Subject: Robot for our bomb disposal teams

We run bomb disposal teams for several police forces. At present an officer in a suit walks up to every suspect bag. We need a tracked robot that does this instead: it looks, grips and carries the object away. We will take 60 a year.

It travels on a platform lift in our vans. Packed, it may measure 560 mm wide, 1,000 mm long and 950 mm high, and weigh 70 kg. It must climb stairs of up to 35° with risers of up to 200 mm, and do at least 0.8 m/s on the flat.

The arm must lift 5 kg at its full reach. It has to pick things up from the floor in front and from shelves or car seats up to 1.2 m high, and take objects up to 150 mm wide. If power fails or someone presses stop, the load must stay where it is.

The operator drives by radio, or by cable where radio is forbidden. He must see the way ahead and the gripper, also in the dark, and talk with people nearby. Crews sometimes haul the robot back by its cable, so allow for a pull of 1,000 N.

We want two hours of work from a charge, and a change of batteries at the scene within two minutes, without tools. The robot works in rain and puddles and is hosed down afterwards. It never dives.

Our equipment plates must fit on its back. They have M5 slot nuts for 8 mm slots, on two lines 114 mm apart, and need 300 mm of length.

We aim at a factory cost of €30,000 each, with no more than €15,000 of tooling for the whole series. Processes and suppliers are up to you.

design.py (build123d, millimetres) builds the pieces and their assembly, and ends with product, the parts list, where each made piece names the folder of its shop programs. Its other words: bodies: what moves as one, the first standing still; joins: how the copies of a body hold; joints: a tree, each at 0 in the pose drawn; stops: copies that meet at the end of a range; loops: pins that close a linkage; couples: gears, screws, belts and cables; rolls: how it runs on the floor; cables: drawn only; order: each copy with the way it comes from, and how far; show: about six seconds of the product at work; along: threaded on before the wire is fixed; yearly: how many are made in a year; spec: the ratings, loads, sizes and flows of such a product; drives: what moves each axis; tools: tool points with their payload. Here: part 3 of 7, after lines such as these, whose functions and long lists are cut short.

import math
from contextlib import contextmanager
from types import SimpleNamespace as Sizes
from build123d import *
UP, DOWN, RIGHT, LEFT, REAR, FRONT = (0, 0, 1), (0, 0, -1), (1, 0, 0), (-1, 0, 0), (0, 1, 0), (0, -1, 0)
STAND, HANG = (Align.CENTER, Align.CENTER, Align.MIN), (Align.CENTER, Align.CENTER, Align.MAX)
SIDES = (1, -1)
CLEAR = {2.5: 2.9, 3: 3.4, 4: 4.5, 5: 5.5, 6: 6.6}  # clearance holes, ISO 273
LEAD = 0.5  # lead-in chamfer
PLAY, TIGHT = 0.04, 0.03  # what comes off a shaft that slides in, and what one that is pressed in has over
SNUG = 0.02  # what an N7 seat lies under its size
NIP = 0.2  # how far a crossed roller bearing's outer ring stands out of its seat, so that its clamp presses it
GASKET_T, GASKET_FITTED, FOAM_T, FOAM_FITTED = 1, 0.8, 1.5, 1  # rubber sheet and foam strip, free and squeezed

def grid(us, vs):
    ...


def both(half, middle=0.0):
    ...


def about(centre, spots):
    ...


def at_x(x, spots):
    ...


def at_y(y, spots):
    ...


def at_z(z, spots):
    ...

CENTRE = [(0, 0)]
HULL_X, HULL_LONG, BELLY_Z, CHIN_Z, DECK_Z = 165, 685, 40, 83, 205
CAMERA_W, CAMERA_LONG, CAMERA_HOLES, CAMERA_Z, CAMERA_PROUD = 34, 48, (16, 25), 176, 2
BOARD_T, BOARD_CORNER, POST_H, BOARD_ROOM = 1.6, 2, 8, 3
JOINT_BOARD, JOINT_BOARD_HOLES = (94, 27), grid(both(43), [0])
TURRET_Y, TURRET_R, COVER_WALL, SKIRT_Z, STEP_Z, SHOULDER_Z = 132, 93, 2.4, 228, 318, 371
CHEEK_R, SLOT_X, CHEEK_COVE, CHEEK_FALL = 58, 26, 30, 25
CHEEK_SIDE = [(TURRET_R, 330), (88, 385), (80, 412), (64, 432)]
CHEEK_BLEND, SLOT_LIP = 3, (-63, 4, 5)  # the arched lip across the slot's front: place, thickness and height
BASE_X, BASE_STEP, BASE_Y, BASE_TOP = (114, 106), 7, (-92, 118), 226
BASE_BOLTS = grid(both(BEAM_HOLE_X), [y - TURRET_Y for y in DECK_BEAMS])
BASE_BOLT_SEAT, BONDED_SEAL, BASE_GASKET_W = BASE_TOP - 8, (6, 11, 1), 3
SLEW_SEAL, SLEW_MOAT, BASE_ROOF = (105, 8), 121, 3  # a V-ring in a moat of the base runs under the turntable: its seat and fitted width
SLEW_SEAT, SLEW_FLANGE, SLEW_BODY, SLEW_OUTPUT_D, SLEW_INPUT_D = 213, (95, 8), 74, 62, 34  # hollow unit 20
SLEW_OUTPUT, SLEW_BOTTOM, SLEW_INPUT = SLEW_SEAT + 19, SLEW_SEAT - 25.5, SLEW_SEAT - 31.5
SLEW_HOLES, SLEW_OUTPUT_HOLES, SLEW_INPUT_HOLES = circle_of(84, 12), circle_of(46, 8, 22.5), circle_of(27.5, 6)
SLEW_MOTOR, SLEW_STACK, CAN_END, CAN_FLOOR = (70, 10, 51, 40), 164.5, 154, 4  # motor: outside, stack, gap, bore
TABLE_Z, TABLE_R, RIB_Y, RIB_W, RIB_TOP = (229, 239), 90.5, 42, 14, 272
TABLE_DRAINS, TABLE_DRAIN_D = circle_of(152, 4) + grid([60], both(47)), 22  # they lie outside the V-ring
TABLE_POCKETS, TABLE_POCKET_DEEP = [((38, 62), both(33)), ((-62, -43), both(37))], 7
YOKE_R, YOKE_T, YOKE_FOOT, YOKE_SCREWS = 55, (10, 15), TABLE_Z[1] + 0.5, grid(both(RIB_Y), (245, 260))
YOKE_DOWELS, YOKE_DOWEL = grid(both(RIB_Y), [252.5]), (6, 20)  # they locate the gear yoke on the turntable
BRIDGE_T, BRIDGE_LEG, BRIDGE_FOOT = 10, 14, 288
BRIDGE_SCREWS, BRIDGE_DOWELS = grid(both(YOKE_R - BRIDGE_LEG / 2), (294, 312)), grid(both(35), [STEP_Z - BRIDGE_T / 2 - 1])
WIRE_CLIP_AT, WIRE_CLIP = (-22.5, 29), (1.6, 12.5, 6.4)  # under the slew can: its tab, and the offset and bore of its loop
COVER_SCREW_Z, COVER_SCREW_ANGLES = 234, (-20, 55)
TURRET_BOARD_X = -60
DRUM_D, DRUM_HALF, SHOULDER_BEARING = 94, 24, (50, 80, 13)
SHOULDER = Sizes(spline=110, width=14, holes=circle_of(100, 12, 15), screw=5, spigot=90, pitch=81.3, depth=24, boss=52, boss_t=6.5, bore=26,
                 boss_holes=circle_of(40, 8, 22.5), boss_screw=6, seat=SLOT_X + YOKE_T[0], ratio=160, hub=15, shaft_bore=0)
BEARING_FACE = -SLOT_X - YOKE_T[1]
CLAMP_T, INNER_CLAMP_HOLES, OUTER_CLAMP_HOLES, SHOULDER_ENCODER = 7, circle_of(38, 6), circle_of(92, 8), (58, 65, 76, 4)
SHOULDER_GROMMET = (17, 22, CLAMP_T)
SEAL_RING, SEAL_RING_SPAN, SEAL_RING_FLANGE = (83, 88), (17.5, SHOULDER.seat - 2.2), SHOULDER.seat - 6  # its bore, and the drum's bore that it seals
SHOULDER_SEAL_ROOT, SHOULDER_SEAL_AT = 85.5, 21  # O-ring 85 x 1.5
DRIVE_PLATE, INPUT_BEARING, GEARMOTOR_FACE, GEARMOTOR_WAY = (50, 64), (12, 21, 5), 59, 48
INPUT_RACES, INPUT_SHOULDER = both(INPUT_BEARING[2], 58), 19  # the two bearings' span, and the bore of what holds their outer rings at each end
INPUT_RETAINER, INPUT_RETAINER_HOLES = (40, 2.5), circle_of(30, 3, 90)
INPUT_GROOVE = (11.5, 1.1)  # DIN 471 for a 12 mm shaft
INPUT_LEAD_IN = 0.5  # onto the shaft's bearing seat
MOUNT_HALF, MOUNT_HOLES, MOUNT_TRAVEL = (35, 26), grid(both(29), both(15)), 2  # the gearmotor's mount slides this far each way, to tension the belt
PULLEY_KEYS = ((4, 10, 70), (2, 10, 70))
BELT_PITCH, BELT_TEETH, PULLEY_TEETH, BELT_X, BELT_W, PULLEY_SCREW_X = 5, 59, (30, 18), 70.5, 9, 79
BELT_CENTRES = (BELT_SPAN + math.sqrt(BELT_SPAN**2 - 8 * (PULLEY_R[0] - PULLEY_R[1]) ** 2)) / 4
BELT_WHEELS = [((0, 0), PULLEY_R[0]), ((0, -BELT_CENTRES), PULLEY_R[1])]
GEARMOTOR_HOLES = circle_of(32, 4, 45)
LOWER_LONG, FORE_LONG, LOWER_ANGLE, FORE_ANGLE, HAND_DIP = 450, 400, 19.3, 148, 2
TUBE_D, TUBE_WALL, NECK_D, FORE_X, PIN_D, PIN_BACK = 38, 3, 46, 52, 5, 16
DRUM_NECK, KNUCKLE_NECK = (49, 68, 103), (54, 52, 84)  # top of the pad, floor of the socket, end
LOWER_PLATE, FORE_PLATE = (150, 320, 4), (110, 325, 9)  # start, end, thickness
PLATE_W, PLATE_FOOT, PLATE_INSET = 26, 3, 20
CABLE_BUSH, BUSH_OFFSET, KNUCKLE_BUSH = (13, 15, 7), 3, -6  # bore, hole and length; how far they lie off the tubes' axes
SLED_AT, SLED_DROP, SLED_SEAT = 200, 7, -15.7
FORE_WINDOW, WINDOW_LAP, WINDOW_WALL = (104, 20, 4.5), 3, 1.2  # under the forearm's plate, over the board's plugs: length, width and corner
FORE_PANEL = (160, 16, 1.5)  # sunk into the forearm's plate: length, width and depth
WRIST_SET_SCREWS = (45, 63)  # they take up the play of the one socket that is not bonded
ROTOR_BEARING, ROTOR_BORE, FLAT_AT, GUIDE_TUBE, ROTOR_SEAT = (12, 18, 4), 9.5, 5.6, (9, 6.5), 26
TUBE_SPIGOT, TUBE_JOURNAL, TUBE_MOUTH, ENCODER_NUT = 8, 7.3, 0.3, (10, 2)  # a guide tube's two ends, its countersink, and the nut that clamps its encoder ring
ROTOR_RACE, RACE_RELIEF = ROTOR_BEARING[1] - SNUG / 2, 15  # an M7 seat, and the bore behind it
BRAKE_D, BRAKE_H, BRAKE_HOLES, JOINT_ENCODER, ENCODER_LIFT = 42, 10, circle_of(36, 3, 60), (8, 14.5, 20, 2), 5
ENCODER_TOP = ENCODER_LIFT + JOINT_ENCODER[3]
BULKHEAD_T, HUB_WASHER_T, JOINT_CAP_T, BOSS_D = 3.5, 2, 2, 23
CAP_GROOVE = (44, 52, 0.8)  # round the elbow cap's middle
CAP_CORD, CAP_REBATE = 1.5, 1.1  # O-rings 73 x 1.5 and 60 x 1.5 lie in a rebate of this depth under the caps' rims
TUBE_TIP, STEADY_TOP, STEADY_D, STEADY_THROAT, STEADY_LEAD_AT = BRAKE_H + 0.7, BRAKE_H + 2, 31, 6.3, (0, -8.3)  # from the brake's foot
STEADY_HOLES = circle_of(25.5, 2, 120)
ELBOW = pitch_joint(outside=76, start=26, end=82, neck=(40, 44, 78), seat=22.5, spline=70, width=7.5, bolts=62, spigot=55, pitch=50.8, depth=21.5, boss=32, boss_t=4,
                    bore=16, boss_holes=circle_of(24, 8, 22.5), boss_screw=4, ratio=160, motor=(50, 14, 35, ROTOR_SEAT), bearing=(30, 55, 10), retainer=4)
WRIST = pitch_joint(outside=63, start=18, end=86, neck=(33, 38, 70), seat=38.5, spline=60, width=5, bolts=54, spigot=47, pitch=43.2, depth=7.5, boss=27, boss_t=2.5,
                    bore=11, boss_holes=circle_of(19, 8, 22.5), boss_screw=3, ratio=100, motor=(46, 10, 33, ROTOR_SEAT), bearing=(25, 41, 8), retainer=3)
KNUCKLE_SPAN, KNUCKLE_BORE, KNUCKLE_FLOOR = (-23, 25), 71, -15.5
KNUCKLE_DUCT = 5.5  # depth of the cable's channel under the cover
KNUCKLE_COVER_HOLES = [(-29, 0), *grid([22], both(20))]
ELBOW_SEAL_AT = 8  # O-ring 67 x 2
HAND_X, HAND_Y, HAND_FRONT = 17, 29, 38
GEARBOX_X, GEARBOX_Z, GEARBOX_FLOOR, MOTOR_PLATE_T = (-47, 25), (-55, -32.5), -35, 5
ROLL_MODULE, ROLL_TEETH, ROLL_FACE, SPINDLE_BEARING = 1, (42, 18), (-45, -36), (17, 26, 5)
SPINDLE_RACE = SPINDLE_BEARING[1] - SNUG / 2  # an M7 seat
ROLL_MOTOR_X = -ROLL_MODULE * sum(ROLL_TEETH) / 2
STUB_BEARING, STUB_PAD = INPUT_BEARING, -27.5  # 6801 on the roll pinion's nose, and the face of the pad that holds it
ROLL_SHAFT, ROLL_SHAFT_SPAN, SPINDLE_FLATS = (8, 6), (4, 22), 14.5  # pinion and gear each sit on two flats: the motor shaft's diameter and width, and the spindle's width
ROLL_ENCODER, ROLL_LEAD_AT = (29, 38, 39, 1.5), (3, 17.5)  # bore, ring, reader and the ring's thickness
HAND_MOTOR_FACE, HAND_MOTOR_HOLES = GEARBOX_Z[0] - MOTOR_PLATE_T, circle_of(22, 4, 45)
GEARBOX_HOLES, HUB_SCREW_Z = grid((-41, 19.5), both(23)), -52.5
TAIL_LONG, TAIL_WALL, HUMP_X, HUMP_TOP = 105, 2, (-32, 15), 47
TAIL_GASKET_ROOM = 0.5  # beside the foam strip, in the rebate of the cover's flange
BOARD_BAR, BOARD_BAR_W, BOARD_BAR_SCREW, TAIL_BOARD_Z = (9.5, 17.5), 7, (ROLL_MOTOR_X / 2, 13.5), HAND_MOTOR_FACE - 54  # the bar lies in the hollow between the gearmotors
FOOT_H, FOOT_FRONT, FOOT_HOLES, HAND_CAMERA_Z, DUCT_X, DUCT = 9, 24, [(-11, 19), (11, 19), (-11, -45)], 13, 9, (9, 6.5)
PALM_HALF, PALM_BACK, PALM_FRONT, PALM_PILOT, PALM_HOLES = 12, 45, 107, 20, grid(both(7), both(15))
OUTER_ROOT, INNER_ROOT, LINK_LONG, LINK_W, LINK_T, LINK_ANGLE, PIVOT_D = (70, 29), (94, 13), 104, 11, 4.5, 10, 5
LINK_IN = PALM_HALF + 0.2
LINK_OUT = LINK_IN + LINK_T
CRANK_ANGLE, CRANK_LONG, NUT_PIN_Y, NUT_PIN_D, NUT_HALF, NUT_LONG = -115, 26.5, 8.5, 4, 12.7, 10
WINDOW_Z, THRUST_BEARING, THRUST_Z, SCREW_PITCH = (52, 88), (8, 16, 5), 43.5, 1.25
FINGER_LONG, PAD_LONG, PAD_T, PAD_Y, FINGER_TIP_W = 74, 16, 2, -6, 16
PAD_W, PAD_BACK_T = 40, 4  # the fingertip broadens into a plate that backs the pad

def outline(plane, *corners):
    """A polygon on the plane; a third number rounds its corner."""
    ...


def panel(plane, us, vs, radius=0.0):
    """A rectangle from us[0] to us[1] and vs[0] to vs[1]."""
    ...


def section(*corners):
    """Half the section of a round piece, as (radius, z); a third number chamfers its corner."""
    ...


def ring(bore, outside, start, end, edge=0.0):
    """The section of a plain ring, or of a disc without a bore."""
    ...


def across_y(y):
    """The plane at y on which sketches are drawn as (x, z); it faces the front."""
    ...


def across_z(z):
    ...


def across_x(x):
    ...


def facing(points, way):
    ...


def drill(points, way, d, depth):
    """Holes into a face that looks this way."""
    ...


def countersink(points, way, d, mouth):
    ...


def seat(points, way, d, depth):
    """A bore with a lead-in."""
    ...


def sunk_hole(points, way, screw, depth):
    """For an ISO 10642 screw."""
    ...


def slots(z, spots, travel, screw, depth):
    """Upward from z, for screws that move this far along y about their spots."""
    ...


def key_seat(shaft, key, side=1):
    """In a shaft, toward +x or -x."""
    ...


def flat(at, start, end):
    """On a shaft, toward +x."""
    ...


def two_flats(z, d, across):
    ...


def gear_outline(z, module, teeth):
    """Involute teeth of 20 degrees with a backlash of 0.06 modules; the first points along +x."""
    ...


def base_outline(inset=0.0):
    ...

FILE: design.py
def make_turret_base():
    moat = TABLE_Z[0] - SLEW_SEAL[1]
    with BuildPart() as base:
        extrude(base_outline(), BASE_STEP)
        extrude(panel(across_z(DECK_Z), both(BASE_X[1]), BASE_Y, 4), BASE_TOP - DECK_Z)
        split(bisect_by=across_z(DECK_Z + FOAM_FITTED))  # the gasket's rebate
        extrude(base_outline(BASE_GASKET_W), FOAM_FITTED)
        for hub, roof in ((SLEW_FLANGE[0] / 2 + 7, moat - 3), (SLEW_MOAT / 2 + 3, BASE_TOP - BASE_ROOF)):
            with BuildSketch(across_z(DECK_Z)) as pockets:  # lightened from below, with ribs to the bolts
                add(panel(Plane.XY, both(BASE_X[1] - 5), (BASE_Y[0] + 5, BASE_Y[1] - 5)))
                Circle(hub, mode=Mode.SUBTRACT)
                for x, y in BASE_BOLTS:
                    with Locations((x * 0.6, y * 0.6)):
                        Rectangle(1.2 * math.hypot(x, y), 22, rotation=math.degrees(math.atan2(y, x)), mode=Mode.SUBTRACT)
                fillet(pockets.vertices(), 7)
            extrude(amount=roof - DECK_Z, mode=Mode.SUBTRACT)
        revolve(ring(SLEW_SEAL[0], SLEW_MOAT, moat, BASE_TOP), mode=Mode.SUBTRACT)
        drill(at_z(BASE_TOP, CENTRE), UP, SLEW_FLANGE[0] + 1, BASE_TOP - SLEW_SEAT)
        seat(at_z(SLEW_SEAT, CENTRE), UP, SLEW_BODY, SLEW_SEAT - DECK_Z)
        drill(at_z(SLEW_SEAT, SLEW_HOLES), UP, CLEAR[3], SLEW_SEAT - DECK_Z)
        drill(at_z(BASE_TOP, BASE_BOLTS), UP, CLEAR[6], BASE_TOP - DECK_Z)
        drill(at_z(BASE_TOP, BASE_BOLTS), UP, BONDED_SEAL[1] + 1, BASE_TOP - BASE_BOLT_SEAT)
    return base.part


def make_base_gasket():
    """It hangs from the roof of its rebate."""
    with BuildPart() as gasket:
        extrude(base_outline(), FOAM_FITTED, both=True)
        extrude(base_outline(BASE_GASKET_W), FOAM_FITTED, both=True, mode=Mode.SUBTRACT)
        split(bisect_by=across_z(DECK_Z + FOAM_FITTED - FOAM_T))
    return gasket.part


def make_slew_can():
    pilot, stator, floor = SLEW_BODY / 2, SLEW_MOTOR[0] / 2, CAN_END + CAN_FLOOR
    with BuildPart() as can:
        revolve(section((8, CAN_END), (pilot + 3, CAN_END, 1), (pilot + 3, DECK_Z - 9), (48, DECK_Z - 9), (48, DECK_Z, LEAD), (pilot, DECK_Z, LEAD), (pilot, SLEW_BOTTOM - 1),
                        (stator, SLEW_BOTTOM - 1, LEAD), (stator, SLEW_STACK), (stator - 1.2, SLEW_STACK), (stator - 1.2, floor), (8, floor)))
        drill(at_z(DECK_Z, SLEW_HOLES), UP, 3, 9)
        drill(at_z(CAN_END, [(x, -y) for x, y in BRAKE_HOLES]), DOWN, 2.5, CAN_FLOOR)
        drill(at_z(CAN_END, [(0, 28)]), DOWN, 8, CAN_FLOOR)
        drill(at_z(CAN_END, [WIRE_CLIP_AT]), DOWN, 3, 8)
    return can.part


def make_slew_rotor_hub():
    magnets, low, high = SLEW_MOTOR[3] / 2 - PLAY / 2, SLEW_STACK - 2, SLEW_STACK + SLEW_MOTOR[1] + 2
    shaft, end = ROTOR_BEARING[0] / 2, CAN_END - 4.5
    with BuildPart() as hub:
        revolve(section((ROTOR_BORE / 2, end), (shaft, end), (shaft, low), (magnets, low, LEAD), (magnets, high), (22, high), (22, SLEW_INPUT + 2, LEAD),
                        (SLEW_INPUT_D / 2, SLEW_INPUT + 2, LEAD), (SLEW_INPUT_D / 2, SLEW_INPUT), (ROTOR_BORE / 2, SLEW_INPUT)))
        drill(at_z(low, SLEW_INPUT_HOLES), DOWN, CLEAR[3], SLEW_INPUT - low)
        drill(at_z(low, SLEW_INPUT_HOLES), DOWN, 6, SLEW_INPUT - low - 12)
        flat(FLAT_AT, end, CAN_END)
    return hub.part


def cover_screws(side, radius):
    """Places and directions of the screws round the skirt."""
    ways = [(side * math.cos(math.radians(angle)), math.sin(math.radians(angle)), 0) for angle in COVER_SCREW_ANGLES]
    return [((radius * way[0], radius * way[1], COVER_SCREW_Z), way) for way in ways]


TURRET_BOARD_HOLES = [(TURRET_BOARD_X, x) for x, _ in JOINT_BOARD_HOLES]


def make_turntable():
    low, top = TABLE_Z
    with BuildPart() as table:
        revolve(ring(TUBE_SPIGOT + 0.05, 2 * TABLE_R, low, top))
        for y in both(RIB_Y):
            extrude(panel(across_z(top), both(SLOT_X), both(RIB_W / 2, y), 2), RIB_TOP - top)
        seat(at_z(low, CENTRE), DOWN, SLEW_OUTPUT_D, SLEW_OUTPUT - low)
        drill(at_z(top, SLEW_OUTPUT_HOLES), UP, CLEAR[4], top - low)
        drill(at_z(top, TURRET_BOARD_HOLES), UP, 3, top - low)
        drill(at_z(top, TABLE_DRAINS), UP, TABLE_DRAIN_D, top - low)
        for pocket in TABLE_POCKETS:
            extrude(panel(across_z(top), *pocket, 7), -TABLE_POCKET_DEEP, mode=Mode.SUBTRACT)
        drill(at_x(SLOT_X, YOKE_DOWELS), RIGHT, YOKE_DOWEL[0], 2 * SLOT_X)
        for side in SIDES:
            drill(at_x(side * SLOT_X, YOKE_SCREWS), (side, 0, 0), 5, 14)
            for point, way in cover_screws(side, TABLE_R):
                drill([point], way, 3, 9)
    return table.part


def yoke_outline(plane, grow=0.0):
    with BuildSketch(plane) as shape:
        with Locations((0, SHOULDER_Z)):
            Circle(YOKE_R + grow)
        add(panel(Plane.XY, both(YOKE_R + grow), (YOKE_FOOT - grow, SHOULDER_Z)))
    return shape.sketch


def yoke_plate(start, thickness):
    """With the way for the gearmotor, and the holes for the turntable's ribs and the bridge."""
    with BuildPart() as plate:
        extrude(yoke_outline(across_x(start)), thickness)
        drill(at_x(start, [(0, SHOULDER_Z - BELT_CENTRES)]), LEFT, GEARMOTOR_WAY, thickness)
        drill(at_x(start, YOKE_SCREWS + BRIDGE_SCREWS), LEFT, CLEAR[5], thickness)
        drill(at_x(start, BRIDGE_DOWELS), LEFT, YOKE_DOWEL[0], thickness)
        drill(at_x(start, [(0, TABLE_Z[1] + 11)]), LEFT, 14, thickness)
    return plate.part


def make_gear_yoke():
    axis = [(0, SHOULDER_Z)]
    with BuildPart() as yoke:
        add(yoke_plate(SLOT_X, YOKE_T[0]))
        drill(at_x(SLOT_X, YOKE_DOWELS), LEFT, YOKE_DOWEL[0], YOKE_T[0])
        seat(at_x(SHOULDER.seat, axis), RIGHT, SHOULDER.spigot, SHOULDER.seat - SEAL_RING_FLANGE)
        drill(at_x(SHOULDER.seat, axis), RIGHT, SEAL_RING[1] + 0.6, YOKE_T[0])
        drill(at_x(SHOULDER.seat, about(axis[0], SHOULDER.holes)), RIGHT, 5, YOKE_T[0])
    return yoke.part


def make_bearing_yoke():
    axis = [(0, SHOULDER_Z)]
    with BuildPart() as yoke:
        add(yoke_plate(BEARING_FACE, YOKE_T[1]))
        seat(at_x(BEARING_FACE, axis), LEFT, SHOULDER_BEARING[1], SHOULDER_BEARING[2])
        drill(at_x(BEARING_FACE, axis), LEFT, SHOULDER_BEARING[1] - 8, YOKE_T[1])
        drill(at_x(BEARING_FACE, about(axis[0], OUTER_CLAMP_HOLES)), LEFT, 4, 11)
    return yoke.part


def make_yoke_bridge():
    """It straddles the gearmotor, and is the floor of the turret's slot."""
    half = [(YOKE_R, STEP_Z), (YOKE_R, BRIDGE_FOOT), (YOKE_R - BRIDGE_LEG, BRIDGE_FOOT), (YOKE_R - BRIDGE_LEG, STEP_Z - BRIDGE_T, 12)]
    with BuildPart() as bridge:
        extrude(outline(Plane.YZ, *half, *[(-y, *rest) for y, *rest in half[::-1]]), SLOT_X, both=True)
        drill(at_x(SLOT_X, BRIDGE_DOWELS), RIGHT, YOKE_DOWEL[0], 2 * SLOT_X)
        for side in SIDES:
            drill(at_x(side * SLOT_X, BRIDGE_SCREWS), (side, 0, 0), 5, 14)
    return bridge.part


def make_yoke_gasket():
    """Foam strip over a yoke's edge, on which its cover's inner wall closes."""
    with BuildPart() as gasket:
        extrude(yoke_outline(Plane.YZ, FOAM_T), COVER_WALL / 2, both=True)
        extrude(yoke_outline(Plane.YZ), COVER_WALL / 2, both=True, mode=Mode.SUBTRACT)
        split(bisect_by=across_z(STEP_Z - COVER_WALL))
    return gasket.part


def make_bridge_gasket():
    with BuildPart() as gasket:
        extrude(panel(across_z(STEP_Z), both(SLOT_X), (YOKE_R, YOKE_R + FOAM_T)), -COVER_WALL)
    return gasket.part


def turret_body(inset):
    """The right half of the turret: a round tower, cut to the cheek's profile and slotted for the drum."""
    low, cheek, far = SKIRT_Z - inset, CHEEK_R - inset, TURRET_R + 3
    flank = [(r - inset * 1.1, z - inset * 0.4) for r, z in CHEEK_SIDE]
    cove = (-CHEEK_R - CHEEK_COVE, STEP_Z - inset)
    crown = Vector(0, SHOULDER_Z) + Vector(cheek, 0).rotate(Axis.Z, CHEEK_FALL)
    heel = (far, crown.Y - (far - crown.X) / math.tan(math.radians(CHEEK_FALL)))
    with BuildPart() as body:
        with BuildSketch(Plane.XZ):
            with BuildLine():
                Polyline(flank[-1], (0, flank[-1][1]), (0, low), (TURRET_R - inset, low), (TURRET_R - inset, flank[0][1]))
                Spline((TURRET_R - inset, flank[0][1]), *flank[1:], tangents=((0, 1), (-1, 0.8)))
            make_face()
        revolve()
        with BuildSketch(Plane.YZ):
            with BuildLine():
                Polyline(crown, heel, (far, low - 1), (-far, low - 1), (-far, cove[1]), cove)
                RadiusArc(cove, (-cheek, STEP_Z + CHEEK_COVE), -CHEEK_COVE - inset)
                Line((-cheek, STEP_Z + CHEEK_COVE), (-cheek, SHOULDER_Z))
                RadiusArc((-cheek, SHOULDER_Z), crown, cheek)
            make_face()
        extrude(amount=far, both=True, mode=Mode.INTERSECT)
        if not inset:
            fillet([edge for edge in body.edges() if min((edge @ t).Z for t in (0, 1)) > STEP_Z - 1 and abs((edge @ 0.2).Y - (edge @ 0.5).Y) > 0.01 and (edge @ 0.5).Z != flank[0][1]], CHEEK_BLEND)
        extrude(panel(across_z(STEP_Z - inset), both(SLOT_X + inset), both(far)), 2 * far, mode=Mode.SUBTRACT)
        split(bisect_by=across_x(FOAM_FITTED / 2 - inset))
    return body.part


def make_right_turret_cover():
    with BuildPart() as cover:
        add(turret_body(0))
        add(turret_body(COVER_WALL), mode=Mode.SUBTRACT)
        extrude(yoke_outline(Plane.YZ, FOAM_FITTED), SLOT_X + COVER_WALL, mode=Mode.SUBTRACT)
        with BuildSketch(across_y(SLOT_LIP[0])):
            with BuildLine():
                arch = SagittaArc((-SLOT_X, STEP_Z), (SLOT_X, STEP_Z), SLOT_LIP[2])
                Line(arch @ 1, arch @ 0)
            make_face()
            split(bisect_by=across_x(FOAM_FITTED / 2))
        extrude(amount=SLOT_LIP[1], dir=FRONT)
        for point, way in cover_screws(1, TURRET_R + 1):
            drill([point], way, CLEAR[3], 2 * COVER_WALL)
    return cover.part


def make_left_turret_cover():
    with BuildPart() as cover:
        add(mirror(make_right_turret_cover(), Plane.YZ, mode=Mode.PRIVATE))
    return cover.part


def make_cover_gasket(end):
    """Foam strip on the right cover's front (0) or rear (1) edge, in the seam between the two covers."""
    edge = make_right_turret_cover().faces().filter_by(Plane.YZ).group_by(Axis.X)[0].sort_by(Axis.Y)[end]
    with BuildPart() as gasket:
        extrude(edge, FOAM_T, dir=LEFT)
    return gasket.part


# ---------------------------------------------------------------- shoulder, elbow and wrist: z is the station, x runs to the tube


def pad_outline(z, radius, top):
    """A drum's circle, drawn out along two tangents to the flat from which its neck rises."""
    corner = Vector(top, NECK_D / 2)
    tangent = corner.normalized().rotate(Axis.Z, math.degrees(math.acos(radius / corner.length))) * radius
    with BuildSketch(across_z(z)) as shape:
        with BuildLine():
            Polyline(tangent, corner, (corner.X, -corner.Y), (tangent.X, -tangent.Y))
            ThreePointArc((tangent.X, -tangent.Y), (-radius, 0), tangent)
        make_face()
    return shape.sketch


def drum_with_neck(outside, span, plane, neck):
    """The outside of a joint's housing, with the socket and pin hole for its tube."""
    top, floor, end = neck
    with BuildPart() as drum:
        revolve(ring(0, outside, *span))
        extrude(pad_outline(plane, outside / 2, top), NECK_D / 2, both=True)
        with Locations(*facing([(end, 0, plane)], RIGHT)):
            Cylinder(NECK_D / 2 - 0.5, end - top, align=HANG)
        seat([(end, 0, plane)], RIGHT, TUBE_D + 0.1, end - floor)
        drill([(end - PIN_BACK, 0, plane + NECK_D / 2)], UP, PIN_D, NECK_D)
    return drum.part


def make_shoulder_drum():
    cup, journal, shoulder = SHOULDER.seat - SHOULDER.depth, SHOULDER_BEARING[0] / 2, BEARING_FACE + SHOULDER_BEARING[2]
    with BuildPart() as drum:
        add(drum_with_neck(DRUM_D, both(DRUM_HALF), 0, DRUM_NECK))
        revolve(section((0, BEARING_FACE + 0.1), (journal, BEARING_FACE + 0.1, LEAD), (journal, shoulder), (journal + 4, shoulder), (journal + 4, -DRUM_HALF), (0, -DRUM_HALF)))
        revolve(section((0, DRUM_HALF), (0, cup + 3), (SHOULDER.bore / 2 - PLAY / 2, cup + 3, LEAD), (SHOULDER.bore / 2 - PLAY / 2, cup), (SHOULDER.boss / 2, cup),
                        (SHOULDER.boss / 2, cup - 1), (42, cup - 1), (42, DRUM_HALF)), mode=Mode.SUBTRACT)
        seat(at_z(DRUM_HALF, CENTRE), UP, SEAL_RING[1], DRUM_HALF - SEAL_RING_SPAN[0] + 0.5)
        drill(at_z(cup, SHOULDER.boss_holes), UP, SHOULDER.boss_screw, 13)
        drill(at_z(BEARING_FACE + 0.1, INNER_CLAMP_HOLES), DOWN, 4, 11)
        drill(at_z(BEARING_FACE, CENTRE), DOWN, 26, -BEARING_FACE + 4)  # the cable's way
        drill([(DRUM_NECK[1], 0, -10)], RIGHT, 13, DRUM_NECK[1] - 4)
    return drum.part


def make_seal_ring():
    """Bridges the gap between gear yoke and drum, and carries the O-ring that shuts the gear in."""
    (start, end), bore, land, flange = SEAL_RING_SPAN, SEAL_RING[0] / 2, SEAL_RING[1] / 2 - 0.15, SHOULDER.spigot / 2 - PLAY / 2
    with BuildPart() as seal_ring:
        revolve(section((bore, start), (land, start, LEAD), (land, SEAL_RING_FLANGE), (flange, SEAL_RING_FLANGE), (flange, end), (bore, end)))
        revolve(ring(SHOULDER_SEAL_ROOT, SEAL_RING[1], *both(1.05, SHOULDER_SEAL_AT)), mode=Mode.SUBTRACT)
    return seal_ring.part


def make_inner_clamp():
    with BuildPart() as clamp:
        revolve(ring(SHOULDER_GROMMET[1], SHOULDER_ENCODER[0] - PLAY, BEARING_FACE - CLAMP_T, BEARING_FACE, LEAD))
        drill(at_z(BEARING_FACE, INNER_CLAMP_HOLES), UP, CLEAR[4], CLAMP_T)
    return clamp.part


def make_outer_clamp():
    back, step, bore = BEARING_FACE - CLAMP_T, BEARING_FACE - CLAMP_T + SHOULDER_ENCODER[3], SHOULDER_ENCODER[2] / 2 + PLAY / 2
    race = SHOULDER_BEARING[1] / 2 - 0.2
    with BuildPart() as clamp:
        revolve(section((bore, back, LEAD), (51, back, LEAD), (51, BEARING_FACE - NIP, LEAD), (race, BEARING_FACE - NIP), (race, BEARING_FACE), (bore - 2, BEARING_FACE), (bore - 2, step), (bore, step)))
        drill(at_z(BEARING_FACE, OUTER_CLAMP_HOLES), UP, CLEAR[4], CLAMP_T)
    return clamp.part


def make_drive_plate():
    inner, outer = DRIVE_PLATE
    motor, (wide, high) = BELT_WHEELS[1][0], MOUNT_HALF
    with BuildPart() as plate:
        with BuildSketch(across_z(inner)) as shape:
            Circle(YOKE_R)
            add(panel(Plane.XY, both(wide), (motor[1] - high - 3, 0)))
            fillet([corner for corner in shape.vertices() if abs(corner.X) < YOKE_R - 1], 7)
        extrude(amount=outer - inner)
        extrude(panel(across_z(GEARMOTOR_FACE), both(YOKE_R), both(high + MOUNT_TRAVEL + 1.5, motor[1])), outer - GEARMOTOR_FACE, mode=Mode.SUBTRACT)
        seat(at_z(inner, CENTRE), DOWN, SHOULDER.spigot, 2)
        seat(at_z(inner + 2, CENTRE), DOWN, INPUT_RETAINER[0] + 0.5, INPUT_RACES[0] - inner - 2)
        seat(at_z(INPUT_RACES[0], CENTRE), DOWN, INPUT_BEARING[1] - SNUG, 2 * INPUT_BEARING[2])
        drill(at_z(INPUT_RACES[0], INPUT_RETAINER_HOLES), DOWN, 3, 7)
        drill(at_z(inner, CENTRE), DOWN, INPUT_SHOULDER, outer - inner)
        drill(at_z(inner, [motor]), DOWN, GEARMOTOR_WAY, outer - inner)
        drill(at_z(inner, about(motor, MOUNT_HOLES)), DOWN, 4, outer - inner)
        drill(at_z(outer, SHOULDER.holes), UP, CLEAR[5], outer - inner)
        drill(at_z(outer, SHOULDER.holes), UP, 9, 6)
    return plate.part


def make_input_retainer():
    """Keeps the input shaft's bearings in the drive plate: under load the wave generator pulls toward the cup."""
    outside, thickness = INPUT_RETAINER
    with BuildPart() as retainer:
        revolve(ring(INPUT_SHOULDER, outside, INPUT_RACES[0] - thickness, INPUT_RACES[0]))
        sunk_hole(at_z(INPUT_RACES[0] - thickness, INPUT_RETAINER_HOLES), DOWN, 3, thickness)
    return retainer.part


def make_motor_mount():
    thickness = DRIVE_PLATE[1] - GEARMOTOR_FACE
    with BuildPart() as mount:
        extrude(panel(across_z(GEARMOTOR_FACE), both(MOUNT_HALF[0] + 1.5), both(MOUNT_HALF[1]), 4), thickness)
        drill(at_z(GEARMOTOR_FACE, CENTRE), DOWN, 25, thickness)
        sunk_hole(at_z(DRIVE_PLATE[1], GEARMOTOR_HOLES), UP, 4, thickness)
        slots(GEARMOTOR_FACE, MOUNT_HOLES, 2 * MOUNT_TRAVEL, 4, thickness)
    return mount.part


def make_shoulder_input_shaft():
    r, start, end = INPUT_BEARING[0] / 2, SHOULDER.seat, PULLEY_SCREW_X + 3
    seat_r = r + 0.004  # k5
    (collar, clip), groove = INPUT_RACES, INPUT_GROOVE[0] / 2
    with BuildPart() as shaft:
        revolve(section((0, start), (r, start, 0.3), (r, DRIVE_PLATE[0]), (7.3, DRIVE_PLATE[0]), (7.3, collar), (seat_r, collar),
                        (seat_r, clip - INPUT_LEAD_IN), (r - PLAY / 2, clip), (groove, clip), (groove, clip + INPUT_GROOVE[1]),
                        (r - PLAY / 2, clip + INPUT_GROOVE[1]), (r - PLAY / 2, end, 0.3), (0, end)))
        flat(FLAT_AT, start, DRIVE_PLATE[0] - 0.3)
        flat(FLAT_AT, end - 9, end)
        key_seat(INPUT_BEARING[0], PULLEY_KEYS[0], -1)
    return shaft.part


def window_outline(grow):
    length, width, corner = FORE_WINDOW
    return panel(Plane.XY, both(length / 2 + grow, SLED_AT), both(width / 2 + grow), corner + grow)


def along_tube(radius, mode):
    with Locations(*facing([(SLED_AT, 0, 0)], RIGHT)):
        Cylinder(radius, 2 * FORE_WINDOW[0], mode=mode)


def make_arm_tube(start, end, pins, plate, sled=None):
    with BuildPart() as tube:
        with BuildSketch(across_x(start)):
            Circle(TUBE_D / 2)
            Circle(TUBE_D / 2 - TUBE_WALL, mode=Mode.SUBTRACT)
        extrude(amount=end - start)
        drill(at_z(TUBE_D / 2, grid(pins, [0])), UP, PIN_D, TUBE_D)
        drill(at_z(TUBE_D / 2, plate_holes(plate)), UP, 3, 2 * TUBE_WALL)
        if sled:
            sunk_hole([(sled, 0, -TUBE_D / 2)], DOWN, 3, 2 * TUBE_WALL)
            extrude(window_outline(0), TUBE_D, mode=Mode.SUBTRACT)
    return tube.part


def plate_holes(plate):
    return grid((plate[0] + PLATE_INSET, plate[1] - PLATE_INSET), [0])


LOWER_TUBE, LOWER_PINS = (DRUM_NECK[1], LOWER_LONG - KNUCKLE_NECK[1]), (DRUM_NECK[2] - PIN_BACK, LOWER_LONG - KNUCKLE_NECK[2] + PIN_BACK)
FORE_TUBE, FORE_PINS = (ELBOW.neck[1], FORE_LONG - WRIST.neck[1]), (ELBOW.neck[2] - PIN_BACK, FORE_LONG - WRIST.neck[2] + PIN_BACK)


def make_lower_arm_tube():
    return make_arm_tube(*LOWER_TUBE, LOWER_PINS, LOWER_PLATE)


def make_forearm_tube():
    return make_arm_tube(*FORE_TUBE, FORE_PINS, FORE_PLATE, SLED_AT)


def make_arm_plate(plate):
    start, end, thickness = plate
    under = TUBE_D / 2 + PLATE_FOOT
    with BuildPart() as bar:
        extrude(panel(across_z(under), (start, end), both(PLATE_W / 2), 3), thickness)
        with Locations(*at_z(under, plate_holes(plate))):
            Cylinder(6, PLATE_FOOT, align=HANG)
        sunk_hole(at_z(under + thickness, plate_holes(plate)), UP, 3, thickness + PLATE_FOOT)
    return bar.part


def make_lower_arm_plate():
    return make_arm_plate(LOWER_PLATE)


def make_forearm_plate():
    (start, end, thickness), (length, width, depth) = FORE_PLATE, FORE_PANEL
    with BuildPart() as plate:
        add(make_arm_plate(FORE_PLATE))
        extrude(panel(across_z(TUBE_D / 2 + PLATE_FOOT + thickness), both(length / 2, (start + end) / 2), both(width / 2), 6.5), -depth, mode=Mode.SUBTRACT)
    return plate.part


def make_window_cover():
    """The forearm's plate presses it onto its gasket; its lip stands in the window, and the leads bend in its hollow."""
    top = TUBE_D / 2 + PLATE_FOOT
    with BuildPart() as cover:
        extrude(window_outline(WINDOW_LAP), top)
        along_tube(TUBE_D / 2 + FOAM_FITTED, Mode.SUBTRACT)
        extrude(window_outline(-0.3), top)
        along_tube(TUBE_D / 2 - 2, Mode.SUBTRACT)
        extrude(window_outline(-0.3 - WINDOW_WALL), top - WINDOW_WALL, mode=Mode.SUBTRACT)
    return cover.part


def make_window_gasket():
    with BuildPart() as gasket:
        extrude(window_outline(WINDOW_LAP), TUBE_D)
        extrude(window_outline(-0.3), TUBE_D, mode=Mode.SUBTRACT)
        along_tube(TUBE_D / 2 + FOAM_FITTED, Mode.INTERSECT)
        along_tube(TUBE_D / 2 + FOAM_FITTED - FOAM_T, Mode.SUBTRACT)
    return gasket.part


def make_board_sled():
    bore = TUBE_D / 2 - TUBE_WALL - 0.1
    with BuildPart() as sled:
        with BuildSketch(Plane.YZ):
            Circle(bore)
            add(panel(Plane.XY, both(bore), (-bore, -SLED_DROP - BOARD_ROOM)), mode=Mode.INTERSECT)
        extrude(amount=JOINT_BOARD[0] / 2 + 2, both=True)
        with Locations(*at_z(-SLED_DROP, JOINT_BOARD_HOLES)):
            Cylinder(3.7, 4, align=HANG)
        drill(at_z(-SLED_DROP, JOINT_BOARD_HOLES), UP, 4, 7)  # for M3 heat-set inserts
        drill([(0, 0, -bore)], DOWN, 4, bore)
    return sled.part


def output_boss(j, foot):
    """What a link gives its joint: a shoulder and seat for the bearing, and a pilot for the flexspline."""
    journal, pilot, top = j.bearing[0] / 2, j.bore / 2 - PLAY / 2, j.pilot_top
    return section((0, foot), (journal + 3, foot), (journal + 3, j.race), (journal, j.race), (journal, j.race_top - 0.1, LEAD), (pilot, j.race_top - 0.1), (pilot, top, 0.3), (0, top))


def make_elbow_knuckle():
    low, top = KNUCKLE_SPAN
    with BuildPart() as knuckle:
        add(drum_with_neck(ELBOW.outside, KNUCKLE_SPAN, 0, KNUCKLE_NECK))
        seat(at_z(top, CENTRE), UP, KNUCKLE_BORE, top - KNUCKLE_FLOOR)
        revolve(output_boss(ELBOW, KNUCKLE_FLOOR))
        drill(at_z(ELBOW.race_top - 0.1, ELBOW.boss_holes), UP, ELBOW.boss_screw, 12)
        drill(at_z(low, CENTRE), DOWN, TUBE_SPIGOT + 0.05, top - low)
        drill(at_z(low, CENTRE), DOWN, CABLE_BUSH[1], ELBOW.tube[0] - low)  # the cable's way, round the gear to the tube
        drill(at_z(low, CENTRE), DOWN, CABLE_BUSH[1] + 4, KNUCKLE_DUCT)
        extrude(panel(across_z(low), (0, 48), both(5), 4), KNUCKLE_DUCT, mode=Mode.SUBTRACT)
        extrude(panel(across_z(low), (37.5, 48), both(5), 4), 17, mode=Mode.SUBTRACT)
        drill([(KNUCKLE_NECK[1], 0, KNUCKLE_BUSH)], RIGHT, CABLE_BUSH[1], 14)
        drill(at_z(low, KNUCKLE_COVER_HOLES), DOWN, 3, 5)
    return knuckle.part


def make_knuckle_cover():
    with BuildPart() as cover:
        extrude(pad_outline(KNUCKLE_SPAN[0], ELBOW.outside / 2, KNUCKLE_NECK[0]), -JOINT_CAP_T)
        drill(at_z(KNUCKLE_SPAN[0], KNUCKLE_COVER_HOLES), UP, CLEAR[3], JOINT_CAP_T)
    return cover.part


def make_motor_housing(j):
    stator, race, wall = j.motor[0] / 2, ROTOR_RACE / 2, j.top + 3
    with BuildPart() as housing:
        add(drum_with_neck(j.outside, (j.start, j.end), FORE_X, j.neck))
        with BuildSketch(across_z(j.bulkhead)) as cavity:  # two lobes stay, for the cap's screws
            Circle(j.cavity / 2)
            with Locations(*j.cap_holes):
                Circle(3.5, mode=Mode.SUBTRACT)
            fillet([corner for corner in cavity.vertices() if 0.1 < abs(corner.X) < 3.4], 3.2)
        extrude(amount=j.end - j.bulkhead, mode=Mode.SUBTRACT)
        revolve(section((0, j.start), (j.spline / 2 + LEAD, j.start), (j.spline / 2, j.start + LEAD), (j.spline / 2, j.top), (j.pitch / 2 + 1, j.top), (j.pitch / 2 + 1, j.top + 0.8),
                        (RACE_RELIEF / 2, j.top + 0.8), (RACE_RELIEF / 2, j.front_bearing), (race, j.front_bearing), (race, j.front_bearing + ROTOR_BEARING[2], 0.3),
                        (BOSS_D / 2, j.front_bearing + ROTOR_BEARING[2]), (BOSS_D / 2, wall), (stator - 1.2, wall), (stator - 1.2, j.stack), (stator, j.stack),
                        (stator, j.bulkhead), (0, j.bulkhead)), mode=Mode.SUBTRACT)
        extrude(panel(across_z(j.stack), (stator - 6, j.cavity / 2 - 0.7), both(6), 4.2), j.bulkhead - j.stack, mode=Mode.SUBTRACT)  # the cables' way past the stator
        drill([(j.neck[1], 0, FORE_X + BUSH_OFFSET)], RIGHT, CABLE_BUSH[1], j.neck[1] - stator - 1)
        drill(at_z(j.bulkhead, j.holes), UP, CLEAR[3], j.bulkhead - j.top)
        drill(at_z(j.end, j.cap_holes), UP, 3, 9)
        if j is WRIST:
            drill(at_y(-NECK_D / 2, grid(WRIST_SET_SCREWS, [FORE_X])), FRONT, 3, 5)
    return housing.part


def make_elbow_housing():
    return make_motor_housing(ELBOW)


def make_wrist_housing():
    return make_motor_housing(WRIST)


def make_bulkhead(j):
    race, rim, floor = ROTOR_RACE / 2, j.cavity / 2 - PLAY / 2, j.rear_bearing + ROTOR_BEARING[2]
    with BuildPart() as bulkhead:
        revolve(section((race, j.rear_bearing, 0.3), (BOSS_D / 2, j.rear_bearing), (BOSS_D / 2, j.bulkhead), (rim, j.bulkhead), (rim, j.brake), (RACE_RELIEF / 2, j.brake), (RACE_RELIEF / 2, floor), (race, floor)))
        with BuildSketch(across_z(j.bulkhead)):  # notches for the lobes and the cables
            with PolarLocations(j.bolts / 2 + 1.5, 4):
                RectangleRounded(11, 14.5, 3.5)
        extrude(amount=BULKHEAD_T, mode=Mode.SUBTRACT)
        drill(at_z(j.brake, j.holes), UP, CLEAR[3], BULKHEAD_T)
        drill(at_z(j.brake, BRAKE_HOLES), UP, 2.5, BULKHEAD_T)
    return bulkhead.part


def make_elbow_bulkhead():
    return make_bulkhead(ELBOW)


def make_wrist_bulkhead():
    return make_bulkhead(WRIST)


def make_rotor_shaft(j):
    r, magnets, end = ROTOR_BEARING[0] / 2, ROTOR_SEAT / 2 - PLAY / 2, j.brake + 4.5
    front, rear = j.front_bearing + ROTOR_BEARING[2], j.rear_bearing
    with BuildPart() as shaft:
        revolve(section((ROTOR_BORE / 2, j.seat), (r, j.seat, 0.3), (r, front), (j.hub / 2, front), (j.hub / 2, front + 0.6), (magnets, front + 0.6, LEAD), (magnets, rear - 0.6, LEAD),
                        (j.hub / 2, rear - 0.6), (j.hub / 2, rear), (r, rear), (r, end, 0.3), (ROTOR_BORE / 2, end)))
        flat(FLAT_AT, j.seat, j.top - 0.3)
        flat(FLAT_AT, j.brake, end)
    return shaft.part


def make_elbow_rotor_shaft():
    return make_rotor_shaft(ELBOW)


def make_wrist_rotor_shaft():
    return make_rotor_shaft(WRIST)


def make_bearing_sleeve(j):
    rim, race, rib = j.spline / 2 - 0.2, j.bearing[1] / 2, j.cup - 0.4
    with BuildPart() as sleeve:
        revolve(section((race, j.race + NIP, LEAD), (rim, j.race + NIP, LEAD), (rim, j.seat, 0.3), (j.spigot / 2, j.seat, 0.3), (j.spigot / 2, rib), (race - 2.5, rib), (race - 2.5, j.race_top), (race, j.race_top)))
        if j is ELBOW:
            revolve(ring(67.6, j.spline, *both(1.4, ELBOW_SEAL_AT)), mode=Mode.SUBTRACT)
        drill(at_z(j.seat, j.holes), UP, 3, 9)
        drill(at_z(j.race + NIP, j.retainer_holes), DOWN, 3, 8)
    return sleeve.part


def make_elbow_sleeve():
    return make_bearing_sleeve(ELBOW)


def make_wrist_sleeve():
    return make_bearing_sleeve(WRIST)


def make_retainer(j):
    with BuildPart() as retainer:
        revolve(ring(j.bearing[1] - 6, j.spline - 0.2, j.race - j.retainer, j.race))
        sunk_hole(at_z(j.race - j.retainer, j.retainer_holes), DOWN, 3, j.retainer)
    return retainer.part


def make_elbow_retainer():
    return make_retainer(ELBOW)


def make_wrist_retainer():
    return make_retainer(WRIST)


def make_hub_washer(j):
    with BuildPart() as washer:
        revolve(ring(j.bore + 0.2, j.bearing[0] + 4, j.race_top, j.cup))
        drill(at_z(j.cup, j.boss_holes), UP, CLEAR[j.boss_screw], HUB_WASHER_T)
    return washer.part


def make_elbow_hub_washer():
    return make_hub_washer(ELBOW)


def make_wrist_hub_washer():
    return make_hub_washer(WRIST)


def make_joint_cap(j):
    with BuildPart() as cap:
        revolve(section((0, j.end), (j.outside / 2, j.end), (j.outside / 2, j.end + JOINT_CAP_T + 0.5, 1), (0, j.end + JOINT_CAP_T + 0.5)))
        revolve(ring(j.outside - 2 * CAP_CORD, j.outside, j.end, j.end + CAP_REBATE), mode=Mode.SUBTRACT)
        sunk_hole(at_z(j.end + JOINT_CAP_T + 0.5, j.cap_holes), UP, 3, JOINT_CAP_T + 0.5)
    return cap.part


def make_elbow_cap():
    top = ELBOW.end + JOINT_CAP_T + 0.5
    with BuildPart() as cap:
        add(make_joint_cap(ELBOW))
        revolve(ring(*CAP_GROOVE[:2], top - CAP_GROOVE[2], top), mode=Mode.SUBTRACT)
    return cap.part


def make_wrist_cap():
    return make_joint_cap(WRIST)


def make_cap_seal(j):
    return make_o_ring(j.outside - 2 * CAP_CORD, CAP_CORD)

def make_guide_tube(start, shoulder):
    """Carries the cable through a rotor, and the output's angle to the encoder; z = 0 is the brake's foot. With the ring off, the whole drive slides over it."""
    (outside, bore), spigot, ring_seat, journal, threaded = (d / 2 for d in GUIDE_TUBE), TUBE_SPIGOT / 2, JOINT_ENCODER[0] / 2, TUBE_JOURNAL / 2, ENCODER_TOP + ENCODER_NUT[1]
    with BuildPart() as tube:
        revolve(section((bore, start, TUBE_MOUTH), (spigot, start), (spigot, shoulder), (outside, shoulder), (outside, ENCODER_LIFT), (ring_seat, ENCODER_LIFT), (ring_seat, threaded),
                        (journal, threaded), (journal, TUBE_TIP), (bore, TUBE_TIP)))
    return tube.part


def make_tube_steady():
    """Two screws draw it onto the encoder's reader in a brake's recess. It journals the guide tube's free end, and its flared mouth keeps the wires off the turning steel."""
    journal, throat, pilot, nut, over_ring = TUBE_JOURNAL / 2 + 0.025, STEADY_THROAT / 2, JOINT_ENCODER[2] / 2, 0.62 * ENCODER_NUT[0], JOINT_ENCODER[1] / 2 + 0.4
    flange, roof = BRAKE_H + 0.1, ENCODER_TOP + ENCODER_NUT[1] + 0.3
    with BuildPart() as steady:
        revolve(section((over_ring, ENCODER_TOP), (pilot, ENCODER_TOP, 0.3), (pilot, flange), (STEADY_D / 2, flange), (STEADY_D / 2, STEADY_TOP), (throat, STEADY_TOP, 0.8), (throat, TUBE_TIP + 0.2),
                        (journal, TUBE_TIP + 0.2), (journal, roof), (nut, roof), (nut, ENCODER_TOP + 0.5), (over_ring, ENCODER_TOP + 0.5)))
        drill(at_z(STEADY_TOP, [STEADY_LEAD_AT]), UP, 2, STEADY_TOP)
        countersink(at_z(STEADY_TOP, [STEADY_LEAD_AT]), UP, 2, 5.4)
        drill(at_z(STEADY_TOP, STEADY_HOLES), UP, CLEAR[2.5], STEADY_TOP)
    return steady.part


SLEW_TUBE = (CAN_END - TUBE_TIP, TABLE_Z[1] + 5)  # it stands above the turntable, so that no water runs into it


def make_slew_guide_tube():
    return make_guide_tube(CAN_END - SLEW_TUBE[1], CAN_END - SLEW_OUTPUT)


def make_elbow_guide_tube():
    return make_guide_tube(ELBOW.tube[0] - ELBOW.brake, ELBOW.pilot_top - ELBOW.brake)


def make_wrist_guide_tube():
    return make_guide_tube(WRIST.tube[0] - WRIST.brake, WRIST.pilot_top - WRIST.brake)


# ---------------------------------------------------------------- hand: z runs forward, y is up

WRIST_IN_HAND = Plane((0, 0, 0), x_dir=UP, z_dir=RIGHT)


def gearbox_outline(z):
    return panel(across_z(z), GEARBOX_X, both(HAND_Y), 7)


def make_hand_housing():
    race, width = SPINDLE_RACE, SPINDLE_BEARING[2]
    with BuildPart() as housing:
        extrude(panel(across_z(GEARBOX_Z[1]), both(HAND_X), both(HAND_Y)), HAND_FRONT - GEARBOX_Z[1])
        fillet(housing.edges().filter_by(Axis.X).group_by(Axis.Z)[-1], 8)
        extrude(gearbox_outline(GEARBOX_Z[0]), STUB_PAD - GEARBOX_Z[0])
        extrude(panel(across_z(GEARBOX_Z[1]), (HAND_X, GEARBOX_X[1]), both(HAND_Y)), STUB_PAD - GEARBOX_Z[1], mode=Mode.SUBTRACT)  # room for the wrist's drum
        revolve(WRIST_IN_HAND * output_boss(WRIST, HAND_X), Axis.X)
        with BuildSketch(across_z(GEARBOX_Z[0])):
            Circle(23)
            with Locations((ROLL_MOTOR_X, 0)):
                Circle(14.5)
        extrude(amount=GEARBOX_FLOOR - GEARBOX_Z[0], mode=Mode.SUBTRACT)
        seat(at_z(HAND_FRONT, CENTRE), UP, race, width)
        seat(at_z(GEARBOX_FLOOR, CENTRE), DOWN, race, width)
        seat(at_z(GEARBOX_FLOOR, [(ROLL_MOTOR_X, 0)]), DOWN, STUB_BEARING[1] - SNUG / 2, STUB_BEARING[2])
        drill(at_z(GEARBOX_FLOOR, [(ROLL_MOTOR_X, 0)]), DOWN, STUB_BEARING[1] - 3, STUB_BEARING[2] + 1)
        drill(at_z(HAND_FRONT, CENTRE), UP, SPINDLE_BEARING[1] - 3, HAND_FRONT - GEARBOX_FLOOR)
        drill(at_x(WRIST.top, CENTRE), RIGHT, TUBE_SPIGOT + 0.05, WRIST.top - 5)
        drill(at_x(WRIST.race_top - 0.1, [(v, u) for u, v in WRIST.boss_holes]), RIGHT, WRIST.boss_screw, 8)
        extrude(panel(across_y(HAND_Y), (3, HAND_X - 2), (-9, 4.5), 4.2), HAND_Y, mode=Mode.SUBTRACT)  # the cable's way, past the spindle
        drill(at_z(GEARBOX_Z[0], GEARBOX_HOLES), DOWN, 3, 11)
        drill(at_y(HAND_Y, FOOT_HOLES), REAR, 3, 6)
    return housing.part


def hump_outline(plane, inset=0.0):
    left, right, top = HUMP_X[0] + inset, HUMP_X[1] - inset, HUMP_TOP - inset
    return outline(plane, (left, 0), (right, 0), (right, top, 7 - inset), (left, top, 7 - inset))


def make_motor_plate():
    """Its tab closes the tail cover's hump."""
    with BuildPart() as plate:
        with BuildSketch(across_z(HAND_MOTOR_FACE)) as shape:
            add(gearbox_outline(0))
            add(hump_outline(Plane.XY))
            fillet([shape.vertices().sort_by_distance((x, HAND_Y))[0] for x in HUMP_X], 2.5)
        extrude(amount=MOTOR_PLATE_T)
        extrude(panel(across_z(HAND_MOTOR_FACE), both(DUCT[0] / 2, DUCT_X - 0.5), (HAND_Y - 1.5, HAND_Y + DUCT[1]), 2.2), MOTOR_PLATE_T, mode=Mode.SUBTRACT)
        for x in (0, ROLL_MOTOR_X):
            drill(at_z(GEARBOX_Z[0], [(x, 0)]), UP, 16, MOTOR_PLATE_T)
            drill(at_z(GEARBOX_Z[0], about((x, 0), HAND_MOTOR_HOLES)), UP, CLEAR[3], MOTOR_PLATE_T)
        drill(at_z(GEARBOX_Z[0], [*GEARBOX_HOLES, ROLL_LEAD_AT]), UP, CLEAR[3], MOTOR_PLATE_T)
        sunk_hole(at_z(GEARBOX_Z[0], [BOARD_BAR_SCREW]), UP, 3, MOTOR_PLATE_T)
    return plate.part


def make_board_bar():
    """Carries the hand's board in the open, so that it is plugged up before the tail cover slides over it."""
    (low, top), x, pad = BOARD_BAR, BOARD_BAR_SCREW[0], JOINT_BOARD_HOLES[1][0]
    with BuildPart() as bar:
        extrude(panel(across_y(top), both(BOARD_BAR_W / 2, x), (TAIL_BOARD_Z - JOINT_BOARD[0] / 2, HAND_MOTOR_FACE)), top - low)
        extrude(panel(across_y(top), both(BOARD_BAR_W, x), both(pad - BOARD_BAR_W / 2, TAIL_BOARD_Z)), BOARD_ROOM, mode=Mode.SUBTRACT)
        drill(at_y(top, grid([x], both(pad, TAIL_BOARD_Z))), REAR, 3, top - low)
        drill(at_z(HAND_MOTOR_FACE, [BOARD_BAR_SCREW]), UP, 3, 6.5)
    return bar.part


def tail_outline(inset):
    """Round the two gearmotors, with a hump for the board."""
    with BuildSketch(across_z(HAND_MOTOR_FACE)) as shape:
        with Locations((ROLL_MOTOR_X / 2, 0)):
            SlotOverall(-ROLL_MOTOR_X + 34 - 2 * inset, 34 - 2 * inset)
        add(hump_outline(Plane.XY, inset))
    return shape.sketch


def tail_body(inset):
    with BuildPart() as body:
        extrude(tail_outline(inset), inset - TAIL_LONG)
        if not inset:
            chamfer(body.edges().group_by(Axis.Z)[0], 1.5)
    return body.part


def make_tail_cover():
    with BuildPart() as cover:
        add(tail_body(0))
        extrude(gearbox_outline(HAND_MOTOR_FACE), -3)
        add(tail_body(TAIL_WALL), mode=Mode.SUBTRACT)
        extrude(tail_outline(-TAIL_GASKET_ROOM), -FOAM_FITTED, mode=Mode.SUBTRACT)
        drill(at_z(HAND_MOTOR_FACE, GEARBOX_HOLES), UP, CLEAR[3], 3)
    return cover.part


def make_tail_gasket():
    """Foam strip on the end of the tail cover's wall; the flange round it sets its squeeze."""
    with BuildPart() as gasket:
        extrude(tail_outline(0), FOAM_T)
        extrude(tail_outline(TAIL_WALL), FOAM_T, mode=Mode.SUBTRACT)
    return gasket.part


def make_camera_foot():
    top, screws = HAND_Y + FOOT_H, grid([0], [HAND_CAMERA_Z - z for z in CAMERA_HOLES])
    with BuildPart() as foot:
        extrude(panel(across_y(top), both(HAND_X), (GEARBOX_Z[0], FOOT_FRONT), 2), FOOT_H)
        extrude(panel(across_y(HAND_Y), both(DUCT[0] / 2, DUCT_X + 0.5), (HAND_MOTOR_FACE - 5, 5), 4.2), -DUCT[1], mode=Mode.SUBTRACT)  # cable duct
        drill(at_y(top, [(DUCT_X + 0.5, -28)]), REAR, 6, FOOT_H)
        drill(at_y(top, screws), REAR, CLEAR[3], FOOT_H)
        drill(at_y(HAND_Y, screws), FRONT, 6.5, 4)
        drill(at_y(top, FOOT_HOLES), REAR, CLEAR[3], FOOT_H)
        drill(at_y(top, FOOT_HOLES), REAR, 6.5, 3.3)
    return foot.part


def make_roll_spindle():
    r, end, clip = SPINDLE_BEARING[0] / 2, ROLL_FACE[0] - 3, ROLL_FACE[0]
    with BuildPart() as spindle:
        revolve(section((5.25, end), (r, end, LEAD), (r, clip - 1.1), (8.1, clip - 1.1), (8.1, clip), (r, clip), (r, HAND_FRONT), (r + 1.2, HAND_FRONT), (r + 1.2, HAND_FRONT + 1),
                        (22, HAND_FRONT + 1, LEAD), (22, PALM_BACK, LEAD), (PALM_PILOT / 2, PALM_BACK, 0.3), (PALM_PILOT / 2, THRUST_Z - 3), (5.25, THRUST_Z - 3)))
        sunk_hole(at_z(HAND_FRONT + 1, PALM_HOLES), DOWN, 4, PALM_BACK - HAND_FRONT)
        for side in SIDES:
            extrude(panel(across_z(end), (side * (SPINDLE_FLATS - PLAY) / 2, side * 2 * r), both(r)), GEARBOX_FLOOR + 0.2 - end, mode=Mode.SUBTRACT)
    return spindle.part


def make_roll_gear():
    with BuildPart() as gear:
        extrude(gear_outline(ROLL_FACE[0], ROLL_MODULE, ROLL_TEETH[0]), ROLL_FACE[1] - ROLL_FACE[0])
        revolve(ring(0, 19.6, ROLL_FACE[1], GEARBOX_FLOOR))
        extrude(two_flats(ROLL_FACE[0], SPINDLE_BEARING[0] + PLAY / 2, SPINDLE_FLATS), GEARBOX_FLOOR - ROLL_FACE[0], mode=Mode.SUBTRACT)
    return gear.part


def make_roll_pinion():
    """Its nose runs in a bearing of the housing, which takes three quarters of the tooth load."""
    nose, start, end = STUB_BEARING[0] / 2 - 0.005, HAND_MOTOR_FACE + ROLL_SHAFT_SPAN[0], GEARBOX_FLOOR + STUB_BEARING[2]
    with BuildPart() as pinion:
        extrude(gear_outline(ROLL_FACE[0], ROLL_MODULE, ROLL_TEETH[1]), ROLL_FACE[1] - ROLL_FACE[0])
        revolve(ring(0, 14, start, ROLL_FACE[0]))
        revolve(section((0, ROLL_FACE[1]), (7, ROLL_FACE[1]), (7, GEARBOX_FLOOR), (nose, GEARBOX_FLOOR), (nose, end, LEAD), (0, end)))
        extrude(two_flats(start, *ROLL_SHAFT), end - start, mode=Mode.SUBTRACT)
    return pinion.part


def make_grip_drive_shaft():
    start, end = HUB_SCREW_Z - 4, THRUST_Z - 7
    with BuildPart() as shaft:
        revolve(section((0, start), (7, start, LEAD), (7, HUB_SCREW_Z + 4), (5, HUB_SCREW_Z + 4), (5, end), (0, end)))
        seat(at_z(start, CENTRE), DOWN, 6, 20)
        drill([(7, 0, HUB_SCREW_Z)], RIGHT, 4, 7)
        extrude(panel(across_z(end), both(2.05), both(6)), -6.5, mode=Mode.SUBTRACT)  # takes the lead screw's tongue
    return shaft.part


def make_lead_screw():
    collar, tongue, end = THRUST_Z - 2.9, THRUST_Z - 13, WINDOW_Z[1] + 6
    with BuildPart() as screw:
        revolve(section((0, tongue), (5, tongue), (5, collar), (7.5, collar), (7.5, THRUST_Z), (4, THRUST_Z), (4, WINDOW_Z[1] - 0.5, 0.8), (2.48, WINDOW_Z[1] - 0.5), (2.48, end, 0.3), (0, end)))
        for side in SIDES:
            extrude(panel(across_z(tongue), (side * 2, side * 6), both(6)), 6.3, mode=Mode.SUBTRACT)
    return screw.part


def make_grip_nut():
    with BuildPart() as nut:
        extrude(panel(Plane.YZ, both(NUT_HALF), both(NUT_LONG / 2), 3.3), PALM_HALF, both=True)
        drill(at_z(NUT_LONG / 2, CENTRE), UP, 8, NUT_LONG)
        drill(at_x(PALM_HALF, grid(both(NUT_PIN_Y), [0])), RIGHT, NUT_PIN_D, 2 * PALM_HALF)
    return nut.part


def make_palm():
    half = [(21, PALM_BACK), (21, 54, 7), (OUTER_ROOT[1] + 7, OUTER_ROOT[0] - 7, 6), (OUTER_ROOT[1] + 7, OUTER_ROOT[0] + 7, 6), (20, INNER_ROOT[0] - 2, 12), (20, INNER_ROOT[0] + 5, 4), (12, PALM_FRONT, 4)]
    with BuildPart() as palm:
        extrude(outline(Plane.YZ, *half, *[(-corner[0], *corner[1:]) for corner in half[::-1]]), PALM_HALF, both=True)
        revolve(ring(0, PALM_PILOT - PLAY, THRUST_Z + 0.3, PALM_BACK))
        extrude(panel(Plane.YZ, both(NUT_HALF + 0.05), WINDOW_Z, 3.2), PALM_HALF, both=True, mode=Mode.SUBTRACT)
        drill(at_z(THRUST_Z, CENTRE), DOWN, THRUST_BEARING[1] + PLAY, THRUST_BEARING[2])
        drill(at_z(THRUST_Z, CENTRE), DOWN, 8.5, 12)
        drill(at_z(WINDOW_Z[1], CENTRE), DOWN, 5, PALM_FRONT - WINDOW_Z[1] - 8)
        drill(at_z(PALM_BACK, PALM_HOLES), DOWN, 4, 7)
        drill(at_x(PALM_HALF, [(side * y, z) for z, y in (OUTER_ROOT, INNER_ROOT) for side in SIDES]), RIGHT, PIVOT_D, 2 * PALM_HALF)
    return palm.part


def make_link(crank, web):
    """Two cheeks and a web, from the root along x; z is the pivots' axis."""
    with BuildPart() as link:
        with BuildSketch() as shape:
            with Locations((LINK_LONG / 2, 0)):
                SlotCenterToCenter(LINK_LONG, LINK_W)
            if crank:
                with Locations(Rot(0, 0, CRANK_ANGLE) * Pos(CRANK_LONG / 2, 0)):
                    Rectangle(CRANK_LONG, LINK_W)
                fillet(shape.vertices().sort_by_distance((3.5, -LINK_W / 2))[0], 7)
                with Locations(Rot(0, 0, CRANK_ANGLE) * Pos(CRANK_LONG, 0)):
                    SlotCenterToCenter(2 * (CRANK_LONG - OUTER_ROOT[1] + NUT_PIN_Y + 0.3), NUT_PIN_D + 0.06, mode=Mode.SUBTRACT)
        extrude(amount=LINK_OUT, both=True)
        for span in ((-40, web[0]), (web[1], LINK_LONG + 20)):
            extrude(panel(Plane.XZ, span, both(LINK_IN), 5.5), 40, both=True, mode=Mode.SUBTRACT)
        drill(at_z(LINK_OUT, grid((0, LINK_LONG), [0])), UP, PIVOT_D, 2 * LINK_OUT)
    return link.part


def make_outer_link():
    return make_link(True, (76, 86))


def make_inner_link():
    return make_link(False, (22, 34))


KNUCKLE_PIVOT = (OUTER_ROOT[0] - INNER_ROOT[0], OUTER_ROOT[1] - INNER_ROOT[1])


def make_finger():
    """About the inner link's pivot: x runs to the tip, y outward."""
    x, y = KNUCKLE_PIVOT
    with BuildPart() as finger:
        extrude(outline(Plane.XY, (x - 10, y - 1, 5), (x - 1, y + 9, 5), (6, 10, 30), (42, 8, 50), (FINGER_LONG, PAD_Y + 3), (FINGER_LONG, PAD_Y), (FINGER_LONG - PAD_LONG - 1, PAD_Y),
                        (40, -1, 30), (12, -4, 20), (-1, -8, 6)), PALM_HALF, both=True)
        for side in SIDES:
            extrude(outline(Plane.XZ, (45, side * PALM_HALF), (FINGER_LONG, side * PALM_HALF), (FINGER_LONG, side * FINGER_TIP_W / 2)), 20, both=True, mode=Mode.SUBTRACT)
        extrude(panel(across_y(PAD_Y), (FINGER_LONG - PAD_LONG, FINGER_LONG), both(PAD_W / 2), 1), -PAD_BACK_T)
        drill(at_z(PALM_HALF, [(0, 0), KNUCKLE_PIVOT]), UP, PIVOT_D, 2 * PALM_HALF)
    return finger.part
